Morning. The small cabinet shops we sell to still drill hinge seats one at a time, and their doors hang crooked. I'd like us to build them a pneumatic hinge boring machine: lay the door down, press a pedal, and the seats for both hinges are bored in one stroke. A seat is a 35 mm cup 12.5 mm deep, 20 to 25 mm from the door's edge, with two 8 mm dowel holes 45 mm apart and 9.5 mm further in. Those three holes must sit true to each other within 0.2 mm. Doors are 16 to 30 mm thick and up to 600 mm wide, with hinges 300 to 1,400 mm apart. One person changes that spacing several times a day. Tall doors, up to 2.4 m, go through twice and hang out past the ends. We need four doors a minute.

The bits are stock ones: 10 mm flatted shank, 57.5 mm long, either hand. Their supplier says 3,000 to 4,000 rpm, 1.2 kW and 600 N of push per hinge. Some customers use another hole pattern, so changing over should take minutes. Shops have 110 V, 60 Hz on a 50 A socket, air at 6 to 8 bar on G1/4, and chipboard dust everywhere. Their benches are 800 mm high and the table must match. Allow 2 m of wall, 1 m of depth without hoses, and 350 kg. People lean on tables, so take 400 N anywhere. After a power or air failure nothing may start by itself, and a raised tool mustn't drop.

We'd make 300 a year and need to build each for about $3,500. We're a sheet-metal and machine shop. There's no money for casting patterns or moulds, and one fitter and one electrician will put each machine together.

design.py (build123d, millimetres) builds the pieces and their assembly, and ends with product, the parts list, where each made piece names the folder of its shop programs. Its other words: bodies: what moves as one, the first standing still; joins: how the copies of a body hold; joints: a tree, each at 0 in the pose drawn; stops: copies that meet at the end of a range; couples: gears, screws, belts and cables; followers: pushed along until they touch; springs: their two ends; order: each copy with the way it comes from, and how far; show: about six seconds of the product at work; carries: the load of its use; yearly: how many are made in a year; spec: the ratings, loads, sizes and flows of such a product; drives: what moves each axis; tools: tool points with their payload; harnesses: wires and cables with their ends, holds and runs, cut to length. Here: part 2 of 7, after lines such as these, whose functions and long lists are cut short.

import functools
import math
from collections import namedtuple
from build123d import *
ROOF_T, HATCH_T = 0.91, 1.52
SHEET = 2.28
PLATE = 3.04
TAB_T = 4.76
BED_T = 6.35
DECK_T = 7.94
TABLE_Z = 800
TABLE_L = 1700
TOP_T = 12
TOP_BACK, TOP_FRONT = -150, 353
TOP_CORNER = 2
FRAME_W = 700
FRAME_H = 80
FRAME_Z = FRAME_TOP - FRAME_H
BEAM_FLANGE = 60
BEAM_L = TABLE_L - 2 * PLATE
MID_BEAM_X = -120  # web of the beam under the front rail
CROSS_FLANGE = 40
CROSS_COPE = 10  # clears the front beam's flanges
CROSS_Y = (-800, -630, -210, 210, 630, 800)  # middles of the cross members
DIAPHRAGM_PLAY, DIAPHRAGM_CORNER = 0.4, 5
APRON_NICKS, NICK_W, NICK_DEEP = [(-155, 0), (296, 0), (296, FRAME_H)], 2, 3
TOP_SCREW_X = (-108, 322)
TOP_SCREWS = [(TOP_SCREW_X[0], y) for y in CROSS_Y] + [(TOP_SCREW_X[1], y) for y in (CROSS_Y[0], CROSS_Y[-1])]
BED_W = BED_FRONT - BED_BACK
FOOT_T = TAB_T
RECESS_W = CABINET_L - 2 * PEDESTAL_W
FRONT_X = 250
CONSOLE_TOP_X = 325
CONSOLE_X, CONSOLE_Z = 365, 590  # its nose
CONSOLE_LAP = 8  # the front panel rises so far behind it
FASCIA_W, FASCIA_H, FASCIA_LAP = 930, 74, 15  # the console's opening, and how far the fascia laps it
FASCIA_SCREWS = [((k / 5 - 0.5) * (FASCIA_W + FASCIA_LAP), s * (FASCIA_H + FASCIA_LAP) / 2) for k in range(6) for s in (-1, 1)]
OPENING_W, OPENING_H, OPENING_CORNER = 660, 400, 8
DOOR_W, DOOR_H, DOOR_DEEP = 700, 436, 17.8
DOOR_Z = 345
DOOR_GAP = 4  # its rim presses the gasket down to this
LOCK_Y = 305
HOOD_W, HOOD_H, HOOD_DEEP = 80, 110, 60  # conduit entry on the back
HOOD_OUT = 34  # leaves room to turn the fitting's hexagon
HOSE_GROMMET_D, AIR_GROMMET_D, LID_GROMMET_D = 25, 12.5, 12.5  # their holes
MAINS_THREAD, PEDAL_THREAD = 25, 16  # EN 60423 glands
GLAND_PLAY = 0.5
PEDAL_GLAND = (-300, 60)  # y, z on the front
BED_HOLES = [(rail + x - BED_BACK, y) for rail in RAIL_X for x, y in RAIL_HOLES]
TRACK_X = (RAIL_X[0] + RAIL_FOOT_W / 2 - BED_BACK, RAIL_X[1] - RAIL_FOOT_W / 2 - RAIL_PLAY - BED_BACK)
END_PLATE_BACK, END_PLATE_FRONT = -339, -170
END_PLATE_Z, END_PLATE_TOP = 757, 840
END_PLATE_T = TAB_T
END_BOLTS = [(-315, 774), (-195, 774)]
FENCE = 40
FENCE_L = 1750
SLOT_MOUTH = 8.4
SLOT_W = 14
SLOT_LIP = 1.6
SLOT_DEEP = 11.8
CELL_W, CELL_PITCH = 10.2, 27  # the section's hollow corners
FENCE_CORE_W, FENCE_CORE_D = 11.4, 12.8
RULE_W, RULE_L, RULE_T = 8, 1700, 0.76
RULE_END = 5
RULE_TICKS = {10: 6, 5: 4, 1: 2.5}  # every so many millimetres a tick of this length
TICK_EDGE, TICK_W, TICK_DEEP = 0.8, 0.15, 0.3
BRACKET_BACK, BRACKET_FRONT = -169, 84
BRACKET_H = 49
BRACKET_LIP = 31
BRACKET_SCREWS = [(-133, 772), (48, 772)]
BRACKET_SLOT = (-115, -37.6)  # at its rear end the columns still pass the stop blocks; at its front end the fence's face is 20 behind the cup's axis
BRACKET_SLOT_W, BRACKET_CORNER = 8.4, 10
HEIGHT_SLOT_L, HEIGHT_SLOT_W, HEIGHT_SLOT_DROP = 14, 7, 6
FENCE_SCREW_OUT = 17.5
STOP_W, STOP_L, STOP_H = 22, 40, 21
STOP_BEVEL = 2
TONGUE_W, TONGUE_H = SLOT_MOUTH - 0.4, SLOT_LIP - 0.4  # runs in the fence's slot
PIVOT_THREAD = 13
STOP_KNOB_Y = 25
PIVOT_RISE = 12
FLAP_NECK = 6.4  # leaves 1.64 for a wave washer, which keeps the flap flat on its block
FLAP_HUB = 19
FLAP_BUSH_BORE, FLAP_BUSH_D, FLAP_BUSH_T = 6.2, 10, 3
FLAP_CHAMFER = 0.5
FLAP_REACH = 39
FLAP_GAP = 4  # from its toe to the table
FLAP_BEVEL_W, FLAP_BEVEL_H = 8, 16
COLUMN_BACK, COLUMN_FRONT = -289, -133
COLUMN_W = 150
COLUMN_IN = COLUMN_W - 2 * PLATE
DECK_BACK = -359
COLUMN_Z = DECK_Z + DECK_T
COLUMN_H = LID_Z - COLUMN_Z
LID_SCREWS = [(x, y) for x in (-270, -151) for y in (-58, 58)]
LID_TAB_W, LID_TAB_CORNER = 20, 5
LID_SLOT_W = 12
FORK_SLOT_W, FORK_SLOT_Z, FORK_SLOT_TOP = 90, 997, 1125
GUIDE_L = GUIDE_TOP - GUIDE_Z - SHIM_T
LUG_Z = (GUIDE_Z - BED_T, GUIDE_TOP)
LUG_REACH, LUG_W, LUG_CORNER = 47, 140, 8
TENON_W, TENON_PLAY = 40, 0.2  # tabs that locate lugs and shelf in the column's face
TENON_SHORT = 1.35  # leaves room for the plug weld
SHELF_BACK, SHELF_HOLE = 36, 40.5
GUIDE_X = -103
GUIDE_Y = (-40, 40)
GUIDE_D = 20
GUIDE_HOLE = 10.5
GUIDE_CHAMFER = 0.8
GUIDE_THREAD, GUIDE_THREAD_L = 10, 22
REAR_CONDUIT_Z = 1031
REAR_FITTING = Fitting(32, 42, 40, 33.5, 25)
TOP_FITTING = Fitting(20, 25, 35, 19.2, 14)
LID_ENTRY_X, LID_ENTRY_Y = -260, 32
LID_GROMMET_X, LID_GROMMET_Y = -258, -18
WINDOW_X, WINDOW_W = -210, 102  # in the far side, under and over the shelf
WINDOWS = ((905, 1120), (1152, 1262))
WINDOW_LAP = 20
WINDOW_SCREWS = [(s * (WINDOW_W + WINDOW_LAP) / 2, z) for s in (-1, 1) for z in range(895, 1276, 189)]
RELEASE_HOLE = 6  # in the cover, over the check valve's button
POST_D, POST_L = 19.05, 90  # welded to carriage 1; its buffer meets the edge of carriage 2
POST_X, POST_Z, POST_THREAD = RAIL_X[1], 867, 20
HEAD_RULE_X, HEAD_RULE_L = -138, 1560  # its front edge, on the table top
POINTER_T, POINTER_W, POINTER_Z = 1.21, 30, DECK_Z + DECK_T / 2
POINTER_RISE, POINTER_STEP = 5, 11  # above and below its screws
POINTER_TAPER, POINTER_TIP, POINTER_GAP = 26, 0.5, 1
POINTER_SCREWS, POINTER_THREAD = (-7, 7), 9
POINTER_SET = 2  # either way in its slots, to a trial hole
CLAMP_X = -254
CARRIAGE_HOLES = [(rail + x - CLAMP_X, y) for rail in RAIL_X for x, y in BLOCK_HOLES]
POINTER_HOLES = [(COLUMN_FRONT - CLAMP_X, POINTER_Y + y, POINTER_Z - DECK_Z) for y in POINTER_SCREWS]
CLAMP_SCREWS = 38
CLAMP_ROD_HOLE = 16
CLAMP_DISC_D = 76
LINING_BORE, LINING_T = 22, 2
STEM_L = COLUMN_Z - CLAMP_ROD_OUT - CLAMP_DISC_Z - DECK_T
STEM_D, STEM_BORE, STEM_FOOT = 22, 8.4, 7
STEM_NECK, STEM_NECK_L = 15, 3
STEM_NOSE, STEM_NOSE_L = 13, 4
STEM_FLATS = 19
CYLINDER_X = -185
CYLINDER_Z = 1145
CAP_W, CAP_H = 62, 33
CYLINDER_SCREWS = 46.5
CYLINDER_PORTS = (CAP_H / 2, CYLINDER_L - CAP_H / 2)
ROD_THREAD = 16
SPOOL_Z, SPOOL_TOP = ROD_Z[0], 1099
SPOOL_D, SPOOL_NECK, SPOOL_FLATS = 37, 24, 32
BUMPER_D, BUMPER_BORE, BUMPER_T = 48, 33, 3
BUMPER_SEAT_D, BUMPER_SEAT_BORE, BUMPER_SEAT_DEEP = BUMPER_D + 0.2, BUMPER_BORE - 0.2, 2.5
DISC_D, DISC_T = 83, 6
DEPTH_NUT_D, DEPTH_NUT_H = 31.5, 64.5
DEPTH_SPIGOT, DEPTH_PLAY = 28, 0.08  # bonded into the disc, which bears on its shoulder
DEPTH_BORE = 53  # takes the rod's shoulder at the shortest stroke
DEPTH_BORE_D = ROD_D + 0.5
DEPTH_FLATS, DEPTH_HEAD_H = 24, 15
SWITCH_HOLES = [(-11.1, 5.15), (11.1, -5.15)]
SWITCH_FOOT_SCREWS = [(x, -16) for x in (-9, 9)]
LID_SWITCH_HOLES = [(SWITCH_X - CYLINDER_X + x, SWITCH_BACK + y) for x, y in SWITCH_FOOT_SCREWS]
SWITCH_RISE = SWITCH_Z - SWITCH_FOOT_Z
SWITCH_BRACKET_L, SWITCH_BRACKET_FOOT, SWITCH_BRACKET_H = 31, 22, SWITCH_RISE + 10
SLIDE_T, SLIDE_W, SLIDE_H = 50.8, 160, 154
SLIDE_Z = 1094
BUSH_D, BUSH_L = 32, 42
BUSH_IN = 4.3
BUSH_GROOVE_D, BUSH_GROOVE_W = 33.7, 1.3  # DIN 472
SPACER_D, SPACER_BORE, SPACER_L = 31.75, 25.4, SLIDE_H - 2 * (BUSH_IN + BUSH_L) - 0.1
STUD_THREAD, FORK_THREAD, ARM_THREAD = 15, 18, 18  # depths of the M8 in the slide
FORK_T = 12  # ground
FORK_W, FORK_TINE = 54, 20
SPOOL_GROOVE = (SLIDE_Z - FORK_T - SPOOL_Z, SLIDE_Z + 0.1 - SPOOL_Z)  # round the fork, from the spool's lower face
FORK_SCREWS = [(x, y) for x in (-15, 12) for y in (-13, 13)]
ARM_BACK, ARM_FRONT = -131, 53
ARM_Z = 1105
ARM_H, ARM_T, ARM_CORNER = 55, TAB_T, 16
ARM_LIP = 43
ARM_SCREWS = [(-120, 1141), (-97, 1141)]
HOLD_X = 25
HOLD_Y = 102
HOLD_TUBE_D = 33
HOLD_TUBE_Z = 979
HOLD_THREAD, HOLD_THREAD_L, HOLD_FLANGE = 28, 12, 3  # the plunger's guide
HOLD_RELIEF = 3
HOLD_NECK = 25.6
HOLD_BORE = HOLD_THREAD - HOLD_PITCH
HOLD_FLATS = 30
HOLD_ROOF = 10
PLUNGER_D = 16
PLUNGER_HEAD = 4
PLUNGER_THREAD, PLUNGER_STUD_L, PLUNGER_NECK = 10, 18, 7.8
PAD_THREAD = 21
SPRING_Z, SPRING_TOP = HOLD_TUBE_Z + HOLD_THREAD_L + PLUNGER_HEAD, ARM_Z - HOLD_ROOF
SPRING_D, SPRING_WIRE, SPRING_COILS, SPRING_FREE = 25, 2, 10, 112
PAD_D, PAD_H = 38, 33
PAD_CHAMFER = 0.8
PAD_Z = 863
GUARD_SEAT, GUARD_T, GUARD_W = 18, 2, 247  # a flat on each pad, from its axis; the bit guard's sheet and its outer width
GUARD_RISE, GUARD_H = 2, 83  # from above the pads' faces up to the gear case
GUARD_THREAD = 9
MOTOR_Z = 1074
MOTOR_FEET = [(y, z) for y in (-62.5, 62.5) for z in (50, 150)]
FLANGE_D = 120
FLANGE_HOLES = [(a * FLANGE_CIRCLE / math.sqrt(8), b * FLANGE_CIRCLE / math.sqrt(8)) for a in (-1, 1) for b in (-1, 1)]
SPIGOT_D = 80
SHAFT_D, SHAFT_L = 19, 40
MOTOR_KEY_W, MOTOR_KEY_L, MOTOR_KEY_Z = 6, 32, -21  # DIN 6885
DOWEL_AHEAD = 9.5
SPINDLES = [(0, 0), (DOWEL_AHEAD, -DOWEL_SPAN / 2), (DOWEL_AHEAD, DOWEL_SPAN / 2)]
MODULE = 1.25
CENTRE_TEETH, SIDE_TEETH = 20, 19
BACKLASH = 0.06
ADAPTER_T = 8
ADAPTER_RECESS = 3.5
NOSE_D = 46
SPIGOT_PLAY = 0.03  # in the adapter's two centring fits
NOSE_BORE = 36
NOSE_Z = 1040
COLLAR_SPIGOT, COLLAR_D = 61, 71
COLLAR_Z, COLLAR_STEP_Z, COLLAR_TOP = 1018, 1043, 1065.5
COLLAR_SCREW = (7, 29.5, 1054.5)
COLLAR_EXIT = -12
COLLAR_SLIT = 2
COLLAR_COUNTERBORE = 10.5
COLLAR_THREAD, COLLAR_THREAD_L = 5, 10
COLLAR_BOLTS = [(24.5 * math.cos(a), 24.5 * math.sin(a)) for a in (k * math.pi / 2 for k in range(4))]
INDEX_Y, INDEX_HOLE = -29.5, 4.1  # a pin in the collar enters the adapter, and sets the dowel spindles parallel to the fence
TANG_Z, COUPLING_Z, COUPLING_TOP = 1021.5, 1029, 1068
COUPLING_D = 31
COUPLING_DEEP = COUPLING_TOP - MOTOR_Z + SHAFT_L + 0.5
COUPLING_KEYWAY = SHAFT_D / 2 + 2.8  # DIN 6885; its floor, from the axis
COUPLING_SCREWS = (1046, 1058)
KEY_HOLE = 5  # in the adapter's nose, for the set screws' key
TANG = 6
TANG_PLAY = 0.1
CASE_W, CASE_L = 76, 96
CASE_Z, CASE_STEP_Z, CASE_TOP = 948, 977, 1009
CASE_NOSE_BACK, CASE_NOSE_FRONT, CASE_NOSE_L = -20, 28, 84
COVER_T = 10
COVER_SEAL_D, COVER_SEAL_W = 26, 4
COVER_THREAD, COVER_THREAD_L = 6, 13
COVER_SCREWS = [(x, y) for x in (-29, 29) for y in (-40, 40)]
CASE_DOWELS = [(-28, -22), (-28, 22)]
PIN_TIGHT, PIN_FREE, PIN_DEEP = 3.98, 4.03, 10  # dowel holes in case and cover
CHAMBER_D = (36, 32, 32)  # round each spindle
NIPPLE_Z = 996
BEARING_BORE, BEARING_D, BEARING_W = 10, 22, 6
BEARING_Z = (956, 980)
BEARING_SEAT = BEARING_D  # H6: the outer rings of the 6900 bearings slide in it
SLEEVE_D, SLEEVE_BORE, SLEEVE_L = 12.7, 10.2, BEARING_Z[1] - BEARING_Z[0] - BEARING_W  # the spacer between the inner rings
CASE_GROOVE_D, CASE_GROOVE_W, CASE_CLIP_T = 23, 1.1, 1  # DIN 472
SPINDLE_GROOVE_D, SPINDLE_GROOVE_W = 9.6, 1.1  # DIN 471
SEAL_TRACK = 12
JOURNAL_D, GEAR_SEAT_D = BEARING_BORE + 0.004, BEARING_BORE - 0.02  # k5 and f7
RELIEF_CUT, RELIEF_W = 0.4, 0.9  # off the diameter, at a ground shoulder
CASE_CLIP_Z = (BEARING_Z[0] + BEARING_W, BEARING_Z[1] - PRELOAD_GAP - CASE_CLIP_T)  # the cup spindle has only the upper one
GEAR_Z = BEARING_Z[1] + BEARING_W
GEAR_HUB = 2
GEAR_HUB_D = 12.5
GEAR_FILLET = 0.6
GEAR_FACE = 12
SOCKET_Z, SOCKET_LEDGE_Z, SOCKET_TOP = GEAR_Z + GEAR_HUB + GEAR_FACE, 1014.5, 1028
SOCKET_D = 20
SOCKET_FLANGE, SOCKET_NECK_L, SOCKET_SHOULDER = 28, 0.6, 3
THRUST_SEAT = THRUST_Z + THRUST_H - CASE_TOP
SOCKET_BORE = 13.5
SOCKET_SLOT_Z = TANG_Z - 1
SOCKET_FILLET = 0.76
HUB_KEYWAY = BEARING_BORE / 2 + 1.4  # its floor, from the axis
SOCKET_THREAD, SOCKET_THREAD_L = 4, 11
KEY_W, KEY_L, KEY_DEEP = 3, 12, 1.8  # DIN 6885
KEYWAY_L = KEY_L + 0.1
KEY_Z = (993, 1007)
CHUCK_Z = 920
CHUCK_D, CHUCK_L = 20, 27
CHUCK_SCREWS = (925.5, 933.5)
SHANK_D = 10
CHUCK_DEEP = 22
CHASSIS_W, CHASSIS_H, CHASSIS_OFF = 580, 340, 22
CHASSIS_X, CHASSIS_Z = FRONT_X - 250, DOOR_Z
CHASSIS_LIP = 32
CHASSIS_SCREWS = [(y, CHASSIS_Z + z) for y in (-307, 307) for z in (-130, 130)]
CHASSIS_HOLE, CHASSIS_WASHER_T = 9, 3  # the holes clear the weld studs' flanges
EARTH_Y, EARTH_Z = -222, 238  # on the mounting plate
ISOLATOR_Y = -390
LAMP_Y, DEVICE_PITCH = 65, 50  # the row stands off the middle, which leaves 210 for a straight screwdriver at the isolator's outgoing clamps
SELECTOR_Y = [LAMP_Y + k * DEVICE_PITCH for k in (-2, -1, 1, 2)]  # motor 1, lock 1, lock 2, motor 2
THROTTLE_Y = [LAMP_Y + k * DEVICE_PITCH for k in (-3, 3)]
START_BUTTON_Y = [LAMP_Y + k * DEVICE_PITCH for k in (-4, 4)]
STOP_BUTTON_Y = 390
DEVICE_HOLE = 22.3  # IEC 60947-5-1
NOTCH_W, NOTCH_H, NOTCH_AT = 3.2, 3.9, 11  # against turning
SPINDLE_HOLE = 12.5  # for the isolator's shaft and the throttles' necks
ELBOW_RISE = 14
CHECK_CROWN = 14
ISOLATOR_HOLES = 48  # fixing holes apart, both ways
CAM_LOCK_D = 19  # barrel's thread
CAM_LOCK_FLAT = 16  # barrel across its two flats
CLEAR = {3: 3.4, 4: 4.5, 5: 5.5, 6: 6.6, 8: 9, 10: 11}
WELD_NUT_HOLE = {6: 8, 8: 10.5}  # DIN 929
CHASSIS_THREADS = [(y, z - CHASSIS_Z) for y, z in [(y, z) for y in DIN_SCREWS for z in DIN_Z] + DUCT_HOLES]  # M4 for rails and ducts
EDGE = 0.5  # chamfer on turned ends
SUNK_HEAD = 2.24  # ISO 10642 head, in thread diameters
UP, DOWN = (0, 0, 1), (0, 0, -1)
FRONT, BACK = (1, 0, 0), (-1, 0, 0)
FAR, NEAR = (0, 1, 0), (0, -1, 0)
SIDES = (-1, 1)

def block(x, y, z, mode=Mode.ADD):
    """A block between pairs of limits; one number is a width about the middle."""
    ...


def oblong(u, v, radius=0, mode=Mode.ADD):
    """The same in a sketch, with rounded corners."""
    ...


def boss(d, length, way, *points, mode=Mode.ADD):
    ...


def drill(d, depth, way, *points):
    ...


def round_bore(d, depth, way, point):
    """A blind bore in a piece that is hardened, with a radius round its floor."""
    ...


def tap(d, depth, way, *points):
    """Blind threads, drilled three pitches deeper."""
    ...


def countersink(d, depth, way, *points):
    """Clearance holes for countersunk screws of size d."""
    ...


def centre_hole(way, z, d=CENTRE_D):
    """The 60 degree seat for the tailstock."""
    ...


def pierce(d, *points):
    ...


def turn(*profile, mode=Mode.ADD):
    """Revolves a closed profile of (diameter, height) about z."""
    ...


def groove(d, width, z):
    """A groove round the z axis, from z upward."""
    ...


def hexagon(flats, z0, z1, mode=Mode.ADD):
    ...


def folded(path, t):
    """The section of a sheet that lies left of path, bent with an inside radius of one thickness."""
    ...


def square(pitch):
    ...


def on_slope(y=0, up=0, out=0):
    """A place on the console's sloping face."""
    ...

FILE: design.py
def make_front_panel():
    with BuildPart() as front:
        with BuildSketch(Plane.YZ):
            oblong(RECESS_W, (FOOT_T, CONSOLE_Z + CONSOLE_LAP))
            with Locations((0, DOOR_Z)):
                RectangleRounded(OPENING_W, OPENING_H, OPENING_CORNER, mode=Mode.SUBTRACT)
            pierce(PEDAL_THREAD + GLAND_PLAY, PEDAL_GLAND)
        extrude(amount=-SHEET)
    return front.part


def make_console():
    nose = Pos(-CONSOLE_X, 0, -CONSOLE_Z)
    with BuildPart() as console:
        with BuildSketch(Plane.XZ):
            add(folded([(FRONT_X - CONSOLE_X, 0), (0, 0), (CONSOLE_TOP_X - CONSOLE_X, FRAME_Z - CONSOLE_Z)], SHEET))
        extrude(amount=RECESS_W / 2, both=True)
        with BuildSketch(Plane(nose * on_slope())):
            RectangleRounded(FASCIA_W, FASCIA_H, OPENING_CORNER)
            with Locations(*FASCIA_SCREWS):
                Circle(4 / 2)
        extrude(amount=2 * SHEET, both=True, mode=Mode.SUBTRACT)
    return console.part


def fascia_outline():
    RectangleRounded(FASCIA_W + 2 * FASCIA_LAP, FASCIA_H + 2 * FASCIA_LAP, OPENING_CORNER)
    pierce(CLEAR[4], *FASCIA_SCREWS)


def make_fascia():  # carries all the controls, and is wired on the bench
    with BuildPart() as fascia:
        with BuildSketch():
            fascia_outline()
            pierce(DEVICE_HOLE, *[(y, 0) for y in (LAMP_Y, *START_BUTTON_Y, STOP_BUTTON_Y, *SELECTOR_Y)])
            with Locations(*[(y, NOTCH_AT) for y in (*START_BUTTON_Y, *SELECTOR_Y)]):
                Rectangle(NOTCH_W, NOTCH_H, mode=Mode.SUBTRACT)
            pierce(SPINDLE_HOLE, *[(y, 0) for y in (ISOLATOR_Y, *THROTTLE_Y)])
            pierce(CLEAR[4], *[(ISOLATOR_Y + u, v) for u, v in square(ISOLATOR_HOLES)])
        extrude(amount=-SHEET)
    return fascia.part


def pan(width, height, depth):
    """A tray with four folded edges; its face lies on x = 0 and the edges point to -x."""
    bend = 2 * SHEET
    with BuildPart() as tray:
        for plane, across, along in ((Plane.XY, width, height), (Plane.XZ, height, width)):
            with BuildSketch(plane):
                add(folded([(-depth, -across / 2), (0, -across / 2), (0, across / 2), (-depth, across / 2)], SHEET))
            extrude(amount=along / 2 - bend, both=True)
        for s in SIDES:  # the corners and their reliefs are welded shut and dressed; the weld metal is left out
            block((-depth, -bend - 1), (s * width / 2, s * (width / 2 - SHEET)), height - bend - 0.6)
            block((-depth, -bend - 1), width - bend - 0.6, (s * height / 2, s * (height / 2 - SHEET)))
    return tray.part


def make_door():
    with BuildPart() as door:
        add(pan(DOOR_W, DOOR_H, DOOR_DEEP - DOOR_GAP))
        with BuildSketch(Plane.YZ):
            with Locations((LOCK_Y, 0)):
                Circle(CAM_LOCK_D / 2 + 0.15)
                Rectangle(2 * CAM_LOCK_D, CAM_LOCK_FLAT + 0.3, mode=Mode.INTERSECT)
        extrude(amount=-SHEET, mode=Mode.SUBTRACT)
    return door.part


def make_conduit_hood():
    with BuildPart() as hood:
        add(pan(HOOD_W, HOOD_H, HOOD_DEEP))
        drill(REAR_FITTING.thread + GLAND_PLAY, SHEET, DOWN, (HOOD_OUT - HOOD_DEEP, 0, HOOD_H / 2))
        drill(HOSE_GROMMET_D, SHEET, UP, (HOOD_OUT - HOOD_DEEP, 0, -HOOD_H / 2))
    return hood.part


def make_mounting_plate():  # carries the switchgear
    half, deep = CHASSIS_W / 2, CHASSIS_OFF - SHEET
    with BuildPart() as plate:
        with BuildSketch():
            add(folded([(-deep, -half - CHASSIS_LIP), (-deep, -half), (0, -half), (0, half), (-deep, half), (-deep, half + CHASSIS_LIP)], SHEET))
        extrude(amount=CHASSIS_H / 2, both=True)
        drill(CHASSIS_HOLE, SHEET, BACK, *[(-deep, y, z - CHASSIS_Z) for y, z in CHASSIS_SCREWS])
        drill(CLEAR[6], SHEET, BACK, (0, EARTH_Y, EARTH_Z - CHASSIS_Z))
        drill(4, SHEET, BACK, *[(0, y, z) for y, z in CHASSIS_THREADS])
    return plate.part


# Table


def channel(flange):
    """The section of a frame member: web on u = 0, flanges toward -u."""
    return folded([(-flange, 0), (0, 0), (0, FRAME_H), (-flange, FRAME_H)], PLATE)


def make_rail_beam():
    with BuildPart() as beam:
        with BuildSketch(Plane.XZ):
            add(channel(BEAM_FLANGE))
        extrude(amount=BEAM_L / 2, both=True)
    return beam.part


def make_front_beam():
    with BuildPart() as beam:
        add(make_rail_beam())
        drill(WELD_NUT_HOLE[6], PLATE, DOWN, *[(TOP_SCREW_X[1] - FRAME_W / 2, y, FRAME_H) for y in (CROSS_Y[0], CROSS_Y[-1])])
    return beam.part


def make_cross_member():  # its web runs on into the front beam
    reach = FRAME_W / 2 - MID_BEAM_X
    with BuildPart() as member:
        with BuildSketch(Plane.YZ):
            with Locations((CROSS_FLANGE / 2, 0)):
                add(channel(CROSS_FLANGE))
        extrude(amount=reach - BEAM_FLANGE)
        block((0, reach - PLATE), (CROSS_FLANGE / 2 - PLATE, CROSS_FLANGE / 2), (CROSS_COPE, FRAME_H - CROSS_COPE))
        drill(WELD_NUT_HOLE[6], PLATE, DOWN, (TOP_SCREW_X[0] - MID_BEAM_X, 0, FRAME_H))
    return member.part


def make_diaphragm():  # ties the two beams under the rails
    with BuildPart() as web:
        with BuildSketch(Plane.XZ) as outline:
            Rectangle(MID_BEAM_X + FRAME_W / 2 - 2 * PLATE, FRAME_H - 2 * PLATE - DIAPHRAGM_PLAY)
            chamfer(outline.vertices(), DIAPHRAGM_CORNER)
        extrude(amount=PLATE / 2, both=True)
    return web.part


def make_apron():
    with BuildPart() as apron:
        with BuildSketch(Plane.XZ):
            oblong(FRAME_W, (0, FRAME_H), 2 * PLATE)
            with Locations(*APRON_NICKS):
                Rectangle(NICK_W, 2 * NICK_DEEP, mode=Mode.SUBTRACT)
            pierce(WELD_NUT_HOLE[8], *[(x, z - FRAME_Z) for x, z in END_BOLTS])
            pierce(WELD_NUT_HOLE[6], *[(x, z - FRAME_Z) for x, z in BRACKET_SCREWS])
        extrude(amount=PLATE / 2, both=True)
    return apron.part


def make_bed_plate():
    with BuildPart() as bed:
        block((0, BED_W), TABLE_L, (0, BED_T))
        block(TRACK_X, TABLE_L, (0, DECK_T))
        drill(6, BED_T, UP, *[(x, y, 0) for x, y in BED_HOLES])
    return bed.part


def make_table_top():
    with BuildPart() as top:
        block((TOP_BACK, TOP_FRONT), TABLE_L, (-TOP_T, 0))
        fillet(top.edges().filter_by(Axis.Z), TOP_CORNER)
        countersink(6, TOP_T, DOWN, *[(x, y, 0) for x, y in TOP_SCREWS])
    return top.part


def make_rail_end_plate():
    x0, z0 = END_PLATE_BACK, END_PLATE_Z
    with BuildPart() as plate:
        with BuildSketch(Plane.XZ):
            oblong((0, END_PLATE_FRONT - x0), (0, END_PLATE_TOP - z0), 3)
            pierce(CLEAR[8], *[(x - x0, z - z0) for x, z in END_BOLTS])
        extrude(amount=END_PLATE_T / 2, both=True)
    return plate.part


# Fence


def make_right_fence_bracket():
    with BuildPart() as bracket:
        with BuildSketch(Plane.YZ.offset(BRACKET_BACK)):
            add(folded([(BRACKET_LIP, 0), (0, 0), (0, -BRACKET_H)], PLATE))
        extrude(amount=BRACKET_FRONT - BRACKET_BACK)
        fillet(bracket.edges().filter_by(Axis.Y).group_by(Axis.Z)[0], BRACKET_CORNER)
        with BuildSketch(Plane.XZ):  # height setting
            with Locations(*[(x, z - TABLE_Z - HEIGHT_SLOT_DROP) for x, z in BRACKET_SCREWS]):
                SlotCenterToCenter(HEIGHT_SLOT_L, HEIGHT_SLOT_W, rotation=90)
        extrude(amount=-PLATE, mode=Mode.SUBTRACT)
        with BuildSketch():  # fence setting
            with Locations((sum(BRACKET_SLOT) / 2, FENCE_SCREW_OUT)):
                SlotOverall(BRACKET_SLOT[1] - BRACKET_SLOT[0] + 8, BRACKET_SLOT_W)
        extrude(amount=-PLATE, mode=Mode.SUBTRACT)
    return bracket.part


def make_left_fence_bracket():
    with BuildPart() as bracket:
        mirror(make_right_fence_bracket(), about=Plane.XZ)
    return bracket.part


def make_fence():
    with BuildPart() as fence:
        with BuildSketch(Plane.XZ):
            RectangleRounded(FENCE, FENCE, 1)
            with GridLocations(CELL_PITCH, CELL_PITCH, 2, 2):
                RectangleRounded(CELL_W, CELL_W, 0.5, mode=Mode.SUBTRACT)
            RectangleRounded(FENCE_CORE_W, FENCE_CORE_W, 1, mode=Mode.SUBTRACT)
            Circle(FENCE_CORE_D / 2, mode=Mode.SUBTRACT)
            with PolarLocations((FENCE - SLOT_DEEP - SLOT_LIP) / 2, 4):
                RectangleRounded(SLOT_DEEP - SLOT_LIP, SLOT_W, 0.5, mode=Mode.SUBTRACT)
            with PolarLocations(FENCE / 2, 4):
                Rectangle(4 * SLOT_LIP, SLOT_MOUTH, mode=Mode.SUBTRACT)
        extrude(amount=FENCE_L / 2, both=True)
    return fence.part


def rule_length(span, marks):
    """A length of the rule with a tick at each of these millimetres."""
    with BuildPart() as strip:
        block((-RULE_W, 0), span, (0, RULE_T))
        with BuildSketch(Plane.XY.offset(RULE_T)):
            for step, tick in RULE_TICKS.items():
                with Locations(*[(TICK_EDGE + tick / 2 - RULE_W, m) for m in marks if m % step == 0]):
                    Rectangle(tick, TICK_W)
        extrude(amount=-TICK_DEEP, mode=Mode.SUBTRACT)
    return strip.part


def ruled_strip(length, repeat):
    half = length // 2
    first = rule_length((-half - RULE_END, repeat - half - 0.5), range(-half, repeat - half))
    middle = rule_length((-0.5, repeat - 0.5), range(repeat))
    last = rule_length((half - 0.5, half + RULE_END), [half])
    with BuildPart() as rule:
        add([first, *[Pos(0, y) * middle for y in range(repeat - half, half, repeat)], last])
    return rule.part


def make_rule():
    return ruled_strip(RULE_L, 50)


def make_head_rule():
    return ruled_strip(HEAD_RULE_L, 60)


def make_stop_block():
    with BuildPart() as stop:
        block(STOP_W, (0, STOP_L), (0, STOP_H))
        chamfer(stop.edges().filter_by(Axis.Y).group_by(Axis.Z)[-1], STOP_BEVEL)
        block(TONGUE_W, (0, STOP_L), (-TONGUE_H, 0))
        drill(CLEAR[6], 2 * STOP_H, DOWN, (0, STOP_KNOB_Y, STOP_H))
        tap(6, PIVOT_THREAD, FAR, (0, 0, PIVOT_RISE))
    return stop.part


def make_stop_flap():
    hub, toe = FLAP_HUB / 2, FLAP_GAP - FENCE - PIVOT_RISE
    with BuildPart() as flap:
        with BuildSketch(Plane.XZ) as outline:
            Polygon((0, -hub), (FENCE / 2, -hub), (FENCE / 2, toe), (FLAP_REACH - FLAP_BEVEL_W, toe), (FLAP_REACH, toe + FLAP_BEVEL_H),
                    (FLAP_REACH, hub), (0, hub), align=None)
            fillet(outline.vertices().filter_by(lambda v: v.X > FENCE / 2 + 1), 2)
            Circle(hub)
            pierce(FLAP_BUSH_D + 0.2, (0, 0))
        extrude(amount=TAB_T)
    return flap.part


def make_flap_bush():
    with BuildPart() as bush:
        turn((FLAP_BUSH_BORE, 0), (FLAP_BUSH_D, 0), (FLAP_BUSH_D, FLAP_NECK), (FLAP_HUB, FLAP_NECK), (FLAP_HUB, FLAP_NECK + FLAP_BUSH_T), (FLAP_BUSH_BORE, FLAP_NECK + FLAP_BUSH_T))
        chamfer(bush.edges().group_by(Axis.Z)[-1].sort_by(SortBy.RADIUS)[-1], FLAP_CHAMFER)
    return bush.part


# Column


def make_carriage_plate():
    with BuildPart() as deck:
        with BuildSketch():
            oblong((DECK_BACK - CLAMP_X, COLUMN_FRONT - CLAMP_X), COLUMN_W, 2)
            pierce(CLEAR[6], *CARRIAGE_HOLES)  # SBR25LUU
            pierce(CLEAR[6], *square(CLAMP_SCREWS))
            pierce(CLAMP_ROD_HOLE, (0, 0))
        extrude(amount=DECK_T)
        tap(4, POINTER_THREAD, BACK, *POINTER_HOLES)
    return deck.part


def make_buffer_post():
    with BuildPart() as post:
        boss(POST_D, POST_L, UP, (0, 0, 0))
        chamfer(post.edges().sort_by(Axis.Z)[-1], EDGE)
        tap(6, POST_THREAD, DOWN, (0, 0, POST_L))
    return post.part


def make_pointer():  # it steps back under the carriage, behind the fence at its rearmost
    back, tip = HEAD_RULE_X - RULE_W + TICK_EDGE - POINTER_T - COLUMN_FRONT, TABLE_Z + RULE_T + POINTER_GAP - POINTER_Z
    with BuildPart() as pointer:
        with BuildSketch(Plane.XZ):
            add(folded([(0, POINTER_RISE), (0, -POINTER_STEP), (back, -POINTER_STEP), (back, tip)], POINTER_T))
        extrude(amount=POINTER_W / 2, both=True)
        with BuildSketch(Plane.YZ):
            Polygon((POINTER_TIP / 2, tip), (POINTER_W / 2, tip), (POINTER_W / 2, tip + POINTER_TAPER), align=None)
            mirror(about=Plane.YZ)
            with Locations(*[(y, 0) for y in POINTER_SCREWS]):
                SlotCenterToCenter(2 * POINTER_SET, CLEAR[4])
        extrude(amount=back, both=True, mode=Mode.SUBTRACT)
    return pointer.part


def make_column_shell():
    depth, half = COLUMN_FRONT - COLUMN_BACK, COLUMN_W / 2
    with BuildPart() as shell:
        with BuildSketch():
            add(folded([(depth, half), (0, half), (0, -half), (depth, -half)], PLATE))
        extrude(amount=COLUMN_H)
        drill(REAR_FITTING.thread + GLAND_PLAY, PLATE, FRONT, (0, 0, REAR_CONDUIT_Z - COLUMN_Z))
        with BuildSketch(Plane.XZ.offset(-half)), Locations((WINDOW_X - COLUMN_BACK, -COLUMN_Z)):
            for heights in WINDOWS:
                oblong(WINDOW_W, heights, OPENING_CORNER)
            with Locations(*WINDOW_SCREWS):
                Circle(5 / 2)
        extrude(amount=PLATE, mode=Mode.SUBTRACT)
    return shell.part


def make_column_cover():
    with BuildPart() as cover:
        with BuildSketch(Plane.XZ), Locations((0, -COLUMN_Z)):
            oblong(WINDOW_W + 2 * WINDOW_LAP, (WINDOWS[0][0] - WINDOW_LAP, WINDOWS[1][1] + WINDOW_LAP), OPENING_CORNER)
            pierce(CLEAR[5], *WINDOW_SCREWS)
            pierce(RELEASE_HOLE, (CYLINDER_X - WINDOW_X, CYLINDER_Z + CYLINDER_PORTS[0]))
        extrude(amount=HATCH_T)
    return cover.part


def make_column_face():
    with BuildPart() as face:
        with BuildSketch(Plane.YZ):
            oblong(COLUMN_IN, (0, COLUMN_H))
            oblong(FORK_SLOT_W, (FORK_SLOT_Z - COLUMN_Z, FORK_SLOT_TOP - COLUMN_Z), 4, mode=Mode.SUBTRACT)
            for z, t in (*[(z, BED_T) for z in LUG_Z], (CYLINDER_Z - DECK_T, DECK_T)):
                with Locations((0, z + t / 2 - COLUMN_Z)):
                    Rectangle(TENON_W + TENON_PLAY, t + TENON_PLAY, mode=Mode.SUBTRACT)
        extrude(amount=-BED_T)
    return face.part


def make_cylinder_shelf():  # ISO 15552 spigot and holes
    face = COLUMN_FRONT - CYLINDER_X
    with BuildPart() as shelf:
        with BuildSketch():
            oblong((-SHELF_BACK, face - BED_T), COLUMN_IN)
            oblong((0, face - TENON_SHORT), TENON_W)
            pierce(SHELF_HOLE, (0, 0))
            pierce(CLEAR[8], *square(CYLINDER_SCREWS))
        extrude(amount=-DECK_T)
    return shelf.part


def make_rod_lug():
    back = COLUMN_FRONT - GUIDE_X
    with BuildPart() as lug:
        with BuildSketch() as outline:
            oblong((back, back + LUG_REACH), LUG_W)
            fillet(outline.vertices().group_by(Axis.X)[-1], LUG_CORNER)
            oblong((back - BED_T + TENON_SHORT, back), TENON_W)
            pierce(GUIDE_HOLE, *[(0, y) for y in GUIDE_Y])
        extrude(amount=BED_T)
    return lug.part


def make_lid_tab():
    with BuildPart() as tab:
        with BuildSketch() as outline:
            oblong(LID_TAB_W, (-LID_TAB_W / 2, COLUMN_IN / 2 - LID_SCREWS[1][1]))
            fillet(outline.vertices().group_by(Axis.Y)[0], LID_TAB_CORNER)
            pierce(6, (0, 0))
        extrude(amount=-BED_T)
    return tab.part


def make_column_lid():
    with BuildPart() as lid:
        with BuildSketch():
            oblong((COLUMN_BACK - CYLINDER_X, COLUMN_FRONT - CYLINDER_X), COLUMN_W, 3)
            RectangleRounded(CAP_W + 1, CAP_W + 1, 4, mode=Mode.SUBTRACT)
            pierce(CLEAR[6], *[(x - CYLINDER_X, y) for x, y in LID_SCREWS])
            pierce(TOP_FITTING.thread + GLAND_PLAY, (LID_ENTRY_X - CYLINDER_X, LID_ENTRY_Y))
            with Locations((0, CAP_W / 2 + ELBOW_RISE + CHECK_CROWN / 2)):
                SlotCenterToCenter(CHECK_CROWN, LID_SLOT_W, rotation=90, mode=Mode.SUBTRACT)  # hoses to the upper port
            pierce(LID_GROMMET_D, (LID_GROMMET_X - CYLINDER_X, LID_GROMMET_Y))
            pierce(4, *LID_SWITCH_HOLES)
        extrude(amount=PLATE)
    return lid.part


def make_switch_bracket():
    with BuildPart() as bracket:
        with BuildSketch(Plane.YZ):
            add(folded([(-SWITCH_BRACKET_FOOT, 0), (PLATE, 0), (PLATE, SWITCH_BRACKET_H)], PLATE))
        extrude(amount=SWITCH_BRACKET_L / 2, both=True)
        drill(3, PLATE, FAR, *[(x, 0, SWITCH_RISE + z) for x, z in SWITCH_HOLES])
        drill(CLEAR[4], PLATE, UP, *[(x, y, 0) for x, y in SWITCH_FOOT_SCREWS])
    return bracket.part


def make_guide_rod():
    with BuildPart() as rod:
        boss(GUIDE_D - 0.01, GUIDE_L, UP, (0, 0, 0))
        chamfer(rod.edges().filter_by(GeomType.CIRCLE), GUIDE_CHAMFER)
        tap(GUIDE_THREAD, GUIDE_THREAD_L, UP, (0, 0, 0))
        tap(GUIDE_THREAD, GUIDE_THREAD_L, DOWN, (0, 0, GUIDE_L))
    return rod.part


def make_lock_disc():
    with BuildPart() as disc:
        boss(CLAMP_DISC_D, DECK_T, UP, (0, 0, 0))
        countersink(8, DECK_T, UP, (0, 0, 0))
    return disc.part


def make_lock_lining():
    return make_ring(CLAMP_DISC_D, LINING_BORE, LINING_T)


def make_lock_stem():
    """A spanner holds the hexagon while the disc's screw is drawn tight."""
    head, nose = STEM_FOOT + STEM_NECK_L, STEM_L - STEM_NOSE_L
    with BuildPart() as stem:
        turn((0, 0), (STEM_D - 2 * EDGE, 0), (STEM_D, EDGE), (STEM_D, STEM_FOOT), (STEM_NECK, STEM_FOOT), (STEM_NECK, head), (0, head))
        hexagon(STEM_FLATS, head, nose)
        boss(STEM_NOSE, STEM_NOSE_L, UP, (0, 0, nose))
        drill(STEM_BORE, STEM_L, UP, (0, 0, 0))
    return stem.part


# Feed and depth stop


def make_rod_spool():  # floats in the fork, so that the rod takes no side load
    (low, high), top = SPOOL_GROOVE, SPOOL_TOP - SPOOL_Z
    with BuildPart() as spool:
        turn((ROD_THREAD, 0), (SPOOL_D - 2 * EDGE, 0), (SPOOL_D, EDGE), (SPOOL_D, low), (SPOOL_NECK, low), (SPOOL_NECK, high), (SPOOL_D, high),
             (SPOOL_D, top - EDGE), (SPOOL_D - 2 * EDGE, top), (ROD_THREAD, top))
        for s in SIDES:
            block(SPOOL_D, (s * SPOOL_FLATS / 2, s * SPOOL_D), (high, top), Mode.SUBTRACT)  # spanner flats
    return spool.part

def make_drive_fork():
    rod = CYLINDER_X - GUIDE_X
    with BuildPart() as fork:
        with BuildSketch():
            oblong((rod - FORK_TINE, SLIDE_T / 2), FORK_W, 4)
            with Locations((rod - FORK_TINE, 0)):
                SlotCenterToCenter(2 * FORK_TINE, SPOOL_NECK + 1, mode=Mode.SUBTRACT)
        extrude(amount=FORK_T)
        countersink(8, FORK_T, UP, *[(x, y, 0) for x, y in FORK_SCREWS])
    return fork.part


def make_depth_nut():
    neck, spigot = DEPTH_NUT_H - DEPTH_HEAD_H, DEPTH_SPIGOT - DEPTH_PLAY
    with BuildPart() as nut:
        turn((0, 0), (DEPTH_SPIGOT - 1, 0), (spigot, 1), (spigot, DISC_T), (DEPTH_NUT_D, DISC_T), (DEPTH_NUT_D, neck - 1), (DEPTH_NUT_D - 2, neck), (0, neck))
        hexagon(DEPTH_FLATS, neck, DEPTH_NUT_H)
        drill(DEPTH_BORE_D, DEPTH_BORE, UP, (0, 0, 0))
        drill(ROD_THREAD, DEPTH_NUT_H, UP, (0, 0, 0))
    return nut.part


def make_stop_disc():
    with BuildPart() as disc:
        turn((DEPTH_SPIGOT, 0), (DISC_D - 2 * EDGE, 0), (DISC_D, EDGE), (DISC_D, DISC_T - 1), (DISC_D - 2, DISC_T), (DEPTH_SPIGOT + 2 * EDGE, DISC_T),
             (DEPTH_SPIGOT, DISC_T - EDGE))
        turn((BUMPER_SEAT_BORE, 0), (BUMPER_SEAT_D, 0), (BUMPER_SEAT_D, BUMPER_SEAT_DEEP), (BUMPER_SEAT_BORE, BUMPER_SEAT_DEEP), mode=Mode.SUBTRACT)
    return disc.part


def make_stop_bumper():
    return make_ring(BUMPER_D, BUMPER_BORE, BUMPER_T)


# Slide and hold-downs


def make_slide():
    with BuildPart() as slide:
        block(SLIDE_T, SLIDE_W, (0, SLIDE_H))
        drill(BUSH_D, SLIDE_H, UP, *[(0, y, 0) for y in GUIDE_Y])
        drill(BUSH_GROOVE_D, BUSH_GROOVE_W, UP, *[(0, y, z) for y in GUIDE_Y for z in (BUSH_IN - BUSH_GROOVE_W, SLIDE_H - BUSH_IN)])
        tap(8, STUD_THREAD, BACK, *[(SLIDE_T / 2, y, MOTOR_Z + z - SLIDE_Z) for y, z in MOTOR_FEET])  # IEC 80 base
        tap(8, FORK_THREAD, UP, *[(x, y, 0) for x, y in FORK_SCREWS])
        for s in SIDES:
            tap(8, ARM_THREAD, (0, -s, 0), *[(x - GUIDE_X, s * SLIDE_W / 2, z - SLIDE_Z) for x, z in ARM_SCREWS])
    return slide.part


def make_bush_spacer():
    return make_ring(SPACER_D, SPACER_BORE, SPACER_L)


def make_right_arm():
    with BuildPart() as arm:
        with BuildSketch(Plane.YZ.offset(ARM_BACK)):
            add(folded([(0, ARM_H), (0, 0), (ARM_LIP, 0)], ARM_T))
        extrude(amount=ARM_FRONT - ARM_BACK)
        fillet(arm.edges().filter_by(Axis.Y).group_by(Axis.Z)[-1], ARM_CORNER)
        fillet(arm.edges().filter_by(Axis.Z).group_by(Axis.Y)[-1], 3)
        drill(CLEAR[8], ARM_T, FAR, *[(x, 0, z - ARM_Z) for x, z in ARM_SCREWS])
        drill(CLEAR[6], ARM_T, UP, (HOLD_X, HOLD_Y - SLIDE_W / 2, 0))
    return arm.part


def make_left_arm():
    with BuildPart() as arm:
        mirror(make_right_arm(), about=Plane.XZ)
    return arm.part


def make_spring_tube():
    length = ARM_Z - HOLD_TUBE_Z
    with BuildPart() as tube:
        boss(HOLD_TUBE_D, length, UP, (0, 0, 0))
        chamfer(tube.edges().sort_by(Axis.Z)[-1], 1.5)
        drill(HOLD_BORE, length - HOLD_ROOF, UP, (0, 0, 0))
        drill(HOLD_THREAD, HOLD_THREAD_L + HOLD_RELIEF, UP, (0, 0, 0))
        drill(6, length, UP, (0, 0, 0))
    return tube.part


def make_plunger_guide():
    with BuildPart() as guide:
        turn((PLUNGER_D, -HOLD_FLANGE), (HOLD_TUBE_D, -HOLD_FLANGE), (HOLD_TUBE_D, 0), (HOLD_NECK, 0), (HOLD_NECK, HOLD_RELIEF), (HOLD_THREAD, HOLD_RELIEF),
             (HOLD_THREAD, HOLD_THREAD_L - 1), (HOLD_THREAD - 2, HOLD_THREAD_L), (PLUNGER_D, HOLD_THREAD_L))
        for s in SIDES:
            block(HOLD_TUBE_D, (s * HOLD_FLATS / 2, s * HOLD_TUBE_D), (-HOLD_FLANGE, 0), Mode.SUBTRACT)  # spanner flats
    return guide.part


def make_plunger():
    top, d = SPRING_Z - PAD_Z - PAD_H, PLUNGER_D - 0.06
    with BuildPart() as plunger:
        turn((0, -PLUNGER_STUD_L), (PLUNGER_THREAD - 2, -PLUNGER_STUD_L), (PLUNGER_THREAD, 1 - PLUNGER_STUD_L), (PLUNGER_THREAD, -HOLD_RELIEF),
             (PLUNGER_NECK, -HOLD_RELIEF), (PLUNGER_NECK, 0), (d - 2 * EDGE, 0), (d, EDGE),
             (d, top - PLUNGER_HEAD), (SPRING_D, top - PLUNGER_HEAD), (SPRING_D, top - EDGE), (SPRING_D - 2 * EDGE, top), (0, top))
        centre_hole(UP, -PLUNGER_STUD_L)
    return plunger.part


def make_pad():
    with BuildPart() as pad:
        boss(PAD_D, PAD_H, UP, (0, 0, 0))
        chamfer(pad.edges().filter_by(GeomType.CIRCLE), PAD_CHAMFER)
        tap(PLUNGER_THREAD, PAD_THREAD, DOWN, (0, 0, PAD_H))
        block((GUARD_SEAT, PAD_D), PAD_D, (0, PAD_H), Mode.SUBTRACT)  # flat seat for the guard
        tap(5, GUARD_THREAD, BACK, (GUARD_SEAT, 0, PAD_H / 2))
    return pad.part


def make_bit_guard():  # it joins both pads, and its ends stop short of the fence's flaps
    front, half = GUARD_SEAT + GUARD_T, GUARD_W / 2
    with BuildPart() as guard:
        with BuildSketch():
            add(folded([(-PAD_D / 2, -half), (front, -half), (front, half), (-PAD_D / 2, half)], GUARD_T))
        extrude(amount=GUARD_H)
        drill(CLEAR[5], GUARD_T, BACK, *[(front, s * HOLD_Y, PAD_H / 2 - GUARD_RISE) for s in SIDES])
    return guard.part


def make_plunger_spring():
    return make_ring(SPRING_D, SPRING_D - 2 * SPRING_WIRE, SPRING_TOP - SPRING_Z)


# Boring head


def make_motor_adapter():  # IEC 80 B14 recess and holes
    end, nose, recess = NOSE_Z - MOTOR_Z, NOSE_D - SPIGOT_PLAY, SPIGOT_D + SPIGOT_PLAY
    with BuildPart() as adapter:
        turn((NOSE_BORE, end), (NOSE_D - 2, end), (nose, end + 1), (nose, -ADAPTER_T), (FLANGE_D - 4, -ADAPTER_T), (FLANGE_D, 2 - ADAPTER_T),
             (FLANGE_D, 0), (recess, 0), (recess, -ADAPTER_RECESS), (NOSE_BORE, -ADAPTER_RECESS))
        countersink(6, ADAPTER_T, UP, *[(x, y, -ADAPTER_T) for x, y in FLANGE_HOLES])
        drill(INDEX_HOLE, ADAPTER_T, DOWN, (0, INDEX_Y, 0))
        drill(KEY_HOLE, NOSE_D / 2, BACK, *[(0, 0, z - MOTOR_Z) for z in COUPLING_SCREWS])
    return adapter.part


def make_coupling():  # keyed to the IEC 80 shaft and held along it by two set screws; the tang enters the drive socket
    tip, top = TANG_Z - COUPLING_Z, COUPLING_TOP - COUPLING_Z
    with BuildPart() as coupling:
        turn((0, tip), (SOCKET_D - 2, tip), (SOCKET_D, tip + 1), (SOCKET_D, 0),
             (COUPLING_D - 2 * EDGE, 0), (COUPLING_D, EDGE), (COUPLING_D, top - EDGE), (COUPLING_D - 2 * EDGE, top), (0, top))
        for s in SIDES:
            block((s * (TANG - TANG_PLAY) / 2, s * SOCKET_D), 2 * SOCKET_D, (tip, 0), Mode.SUBTRACT)
        drill(SHAFT_D, COUPLING_DEEP, DOWN, (0, 0, top))
        block((COUPLING_KEYWAY - MOTOR_KEY_W, COUPLING_KEYWAY), MOTOR_KEY_W, (0, top), Mode.SUBTRACT)  # runs out through the floor, for the broach
        drill(6, 20, BACK, *[(0, 0, z - COUPLING_Z) for z in COUPLING_SCREWS])
    return coupling.part


def make_head_collar():
    step, top = COLLAR_STEP_Z - COLLAR_Z, COLLAR_TOP - COLLAR_Z
    seat, (x, y, z) = NOSE_Z - COLLAR_Z, COLLAR_SCREW
    with BuildPart() as collar:
        turn((NOSE_BORE, 0), (COLLAR_SPIGOT - 0.04, 0), (COLLAR_SPIGOT - 0.04, step), (COLLAR_D - 2 * EDGE, step), (COLLAR_D, step + EDGE),
             (COLLAR_D, top - EDGE), (COLLAR_D - 2 * EDGE, top), (NOSE_D, top), (NOSE_D, seat), (NOSE_BORE, seat))
        block(COLLAR_SLIT, (0, COLLAR_D), (step - COLLAR_SLIT, top), Mode.SUBTRACT)  # clamping slit
        block(2 * COLLAR_D, (0, COLLAR_D), (step - COLLAR_SLIT, step), Mode.SUBTRACT)  # frees the two jaws
        drill(6, 30, BACK, (0, y, z - COLLAR_Z))
        drill(CLEAR[6], 30, FRONT, (0, y, z - COLLAR_Z))
        for s, face in zip(SIDES, (COLLAR_EXIT, x)):  # flat seats where the screw enters and leaves
            with BuildSketch(Plane.YZ.offset(face)), Locations((y + 10, z - COLLAR_Z)):
                SlotCenterToCenter(20, COLLAR_COUNTERBORE)
            extrude(amount=s * 30, mode=Mode.SUBTRACT)
        tap(COLLAR_THREAD, COLLAR_THREAD_L, UP, *[(u, v, 0) for u, v in COLLAR_BOLTS])
        drill(PIN_TIGHT, PIN_DEEP, DOWN, (0, INDEX_Y, top))
    return collar.part


def make_gear_cover():
    recess = CASE_TOP + COVER_T - COLLAR_Z
    with BuildPart() as cover:
        with BuildSketch():
            RectangleRounded(CASE_W, CASE_L, 4)
        extrude(amount=COVER_T)
        drill(COLLAR_SPIGOT, recess, DOWN, (0, 0, COVER_T))  # centres the collar
        drill(COVER_SEAL_D, COVER_T, UP, (0, 0, 0))
        drill(CHAMBER_D[0], THRUST_SEAT, UP, (0, 0, 0))  # the 51104 bears on its floor
        drill(CLEAR[6], COVER_T, UP, *[(x, y, 0) for x, y in COVER_SCREWS])
        drill(PIN_FREE, COVER_T, UP, *[(x, y, 0) for x, y in CASE_DOWELS])
        countersink(5, COVER_T, UP, *[(x, y, 0) for x, y in COLLAR_BOLTS])
    return cover.part


def make_gear_case():
    step, top = CASE_STEP_Z - CASE_Z, CASE_TOP - CASE_Z
    with BuildPart() as case:
        with BuildSketch():
            oblong((CASE_NOSE_BACK, CASE_NOSE_FRONT), CASE_NOSE_L, 4)
        extrude(amount=step)
        with BuildSketch(Plane.XY.offset(step)):
            RectangleRounded(CASE_W, CASE_L, 4)
        extrude(amount=top - step)
        for d, (x, y) in zip(CHAMBER_D, SPINDLES):
            drill(d, CASE_TOP - GEAR_Z, DOWN, (x, y, top))  # gear chamber
        drill(BEARING_SEAT, top, UP, *[(x, y, 0) for x, y in SPINDLES])
        for z, seats in zip(CASE_CLIP_Z, (SPINDLES[1:], SPINDLES)):
            drill(CASE_GROOVE_D, CASE_GROOVE_W, UP, *[(x, y, z - CASE_Z) for x, y in seats])
        tap(COVER_THREAD, COVER_THREAD_L, DOWN, *[(x, y, top) for x, y in COVER_SCREWS])
        drill(PIN_TIGHT, PIN_DEEP, DOWN, *[(x, y, top) for x, y in CASE_DOWELS])
        drill(6, 12, NEAR, (DOWEL_AHEAD, CASE_L / 2, NIPPLE_Z - CASE_Z))  # grease nipple
    return case.part


def spindle(top, keys):
    """Chuck for a flatted 10 shank, seal track, and the journal for bearings and gear."""
    d = CHUCK_D
    shoulder, gear, end = (z - CHUCK_Z for z in (BEARING_Z[0], GEAR_Z, top))
    with BuildPart() as shaft:
        turn((0, 0), (d - 1.5, 0), (d, 0.75), (d, CHUCK_L), (SEAL_TRACK, CHUCK_L), (SEAL_TRACK, shoulder - 0.5), (SEAL_TRACK - 0.4, shoulder), (JOURNAL_D, shoulder),
             (JOURNAL_D, gear), (GEAR_SEAT_D, gear), (GEAR_SEAT_D, end - 0.5), (GEAR_SEAT_D - 1, end), (0, end))
        for ground, z in ((SEAL_TRACK, CHUCK_L), (BEARING_BORE, shoulder)):
            groove(ground - RELIEF_CUT, RELIEF_W, z)
        round_bore(SHANK_D, CHUCK_DEEP, UP, (0, 0, 0))
        drill(5, d, FRONT, *[(0, 0, z - CHUCK_Z) for z in CHUCK_SCREWS])
        with BuildSketch(Plane.YZ.offset(BEARING_BORE / 2 - KEY_DEEP)):  # DIN 6885 keyways
            with Locations(*[(0, z - CHUCK_Z) for z in keys]):
                SlotOverall(KEYWAY_L, KEY_W, rotation=90)
        extrude(amount=KEY_W, mode=Mode.SUBTRACT)
    return shaft.part


def make_cup_spindle():
    top = SOCKET_LEDGE_Z - 0.3
    with BuildPart() as shaft:
        add(spindle(top, KEY_Z))
        tap(SOCKET_THREAD, SOCKET_THREAD_L, DOWN, (0, 0, top - CHUCK_Z))
        centre_hole(DOWN, top - CHUCK_Z, SOCKET_THREAD + 1)
    return shaft.part


def make_dowel_spindle():
    top = SOCKET_Z + 3.5
    with BuildPart() as shaft:
        add(spindle(top, KEY_Z[:1]))
        groove(SPINDLE_GROOVE_D, SPINDLE_GROOVE_W, SOCKET_Z - CHUCK_Z)
        centre_hole(DOWN, top - CHUCK_Z)
    return shaft.part


def make_bearing_spacer():
    """Lets the inner rings be clamped without loading the balls."""
    return make_ring(SLEEVE_D, SLEEVE_BORE, SLEEVE_L)


def keyed_bore(length):
    """Bore 10 with a DIN 6885 keyway."""
    drill(BEARING_BORE, length, UP, (0, 0, 0))
    block((0, HUB_KEYWAY), KEY_W, (0, length), Mode.SUBTRACT)


def spur_gear(teeth):
    """Involute teeth of 20 degrees above a hub that bears on the bearing's inner ring."""
    pitch, pressure = MODULE * teeth / 2, math.radians(20)
    base, root, tip = pitch * math.cos(pressure), pitch - 1.25 * MODULE, pitch + MODULE

    def flank(radius, middle, side):
        roll = math.acos(min(base / radius, 1))
        angle = middle + side * ((math.pi * MODULE / 2 - BACKLASH) / (2 * pitch) + math.tan(pressure) - pressure - math.tan(roll) + roll)
        return radius * math.cos(angle), radius * math.sin(angle)

    radii, step = [base + (tip - base) * (k / 4) ** 1.5 for k in range(5)], 2 * math.pi / teeth
    with BuildPart() as gear:
        with BuildSketch(Plane.XY.offset(GEAR_HUB)):
            with BuildLine():
                for middle in (k * step for k in range(teeth)):
                    for side in SIDES:
                        Line(flank(root, middle, side), flank(base, middle, side))
                        Spline(*[flank(r, middle, side) for r in radii])
                    RadiusArc(flank(tip, middle, -1), flank(tip, middle, 1), -tip)
                    RadiusArc(flank(root, middle, 1), flank(root, middle + step, -1), -root)
            make_face()
        extrude(amount=GEAR_FACE, dir=UP)
        boss(GEAR_HUB_D, GEAR_HUB, UP, (0, 0, 0))
        fillet(gear.edges().filter_by(GeomType.CIRCLE).group_by(SortBy.RADIUS)[0].sort_by(Axis.Z)[-1], GEAR_FILLET)
        keyed_bore(GEAR_HUB + GEAR_FACE)
    return gear.part


def make_centre_gear():
    return spur_gear(CENTRE_TEETH)


def make_side_gear():
    return spur_gear(SIDE_TEETH)


def make_drive_socket():
    top = SOCKET_TOP - SOCKET_Z
    with BuildPart() as socket:
        turn((0, 0), (SOCKET_D, 0), (SOCKET_D, SOCKET_NECK_L), (SOCKET_FLANGE, SOCKET_NECK_L), (SOCKET_FLANGE, SOCKET_SHOULDER), (SOCKET_D, SOCKET_SHOULDER),
             (SOCKET_D, top - 1), (SOCKET_D - 1, top), (0, top))
        groove(SOCKET_D - RELIEF_CUT, RELIEF_W, SOCKET_SHOULDER)
        round_bore(SOCKET_BORE, SOCKET_TOP - SOCKET_LEDGE_Z, DOWN, (0, 0, top))
        keyed_bore(top)
        with BuildSketch(Plane.XZ):
            oblong(TANG, (SOCKET_SLOT_Z - SOCKET_Z, 2 * top), SOCKET_FILLET)
        extrude(amount=SOCKET_D, both=True, mode=Mode.SUBTRACT)
    return socket.part


# Standard parts


def make_ring(outside, bore, height):
    """Washers, bearing rings, bushes and spacers, standing on z = 0."""
    with BuildPart() as ring:
        turn((bore, 0), (outside, 0), (outside, height), (bore, height))
    return ring.part


def shank(d, length, top=0):
    turn((0, -length), (0.8 * d, -length), (d, 0.1 * d - length), (d, top), (0, top))


@functools.cache
def make_cap_screw(d, length):  # ISO 4762
    head, key = {4: (7, 3), 5: (8.5, 4), 6: (10, 5), 8: (13, 6)}[d]
    with BuildPart() as screw:
        turn((0, 0), (head, 0), (head, 0.9 * d), (0.9 * head, d), (0, d))
        shank(d, length)
        hexagon(key, 0.45 * d, d, Mode.SUBTRACT)
    return screw.part


@functools.cache
def make_button_screw(d, length):  # ISO 7380
    head, key = {3: (5.7, 2), 4: (7.6, 2.5), 5: (9.5, 3), 6: (10.5, 4), 10: (17.5, 6)}[d]
    high = 0.55 * d
    with BuildPart() as screw:
        with BuildSketch(Plane.XZ):
            with BuildLine():
                Polyline((0.62 * key, high), (0, high), (0, 0), (head / 2, 0), (head / 2, 0.15 * high))
                RadiusArc((0.62 * key, high), (head / 2, 0.15 * high), 0.55 * head)
            make_face()
        revolve(axis=Axis.Z)
        shank(d, length)
        hexagon(key, 0.4 * high, high, Mode.SUBTRACT)
    return screw.part


@functools.cache
def make_sunk_screw(d, length):  # ISO 10642
    with BuildPart() as screw:
        turn((0, -0.62 * d), (d, -0.62 * d), (SUNK_HEAD * d, 0), (0, 0))
        shank(d, length, -0.62 * d)
        hexagon({5: 3, 6: 4, 8: 5}[d], -0.44 * d, 0, Mode.SUBTRACT)
    return screw.part
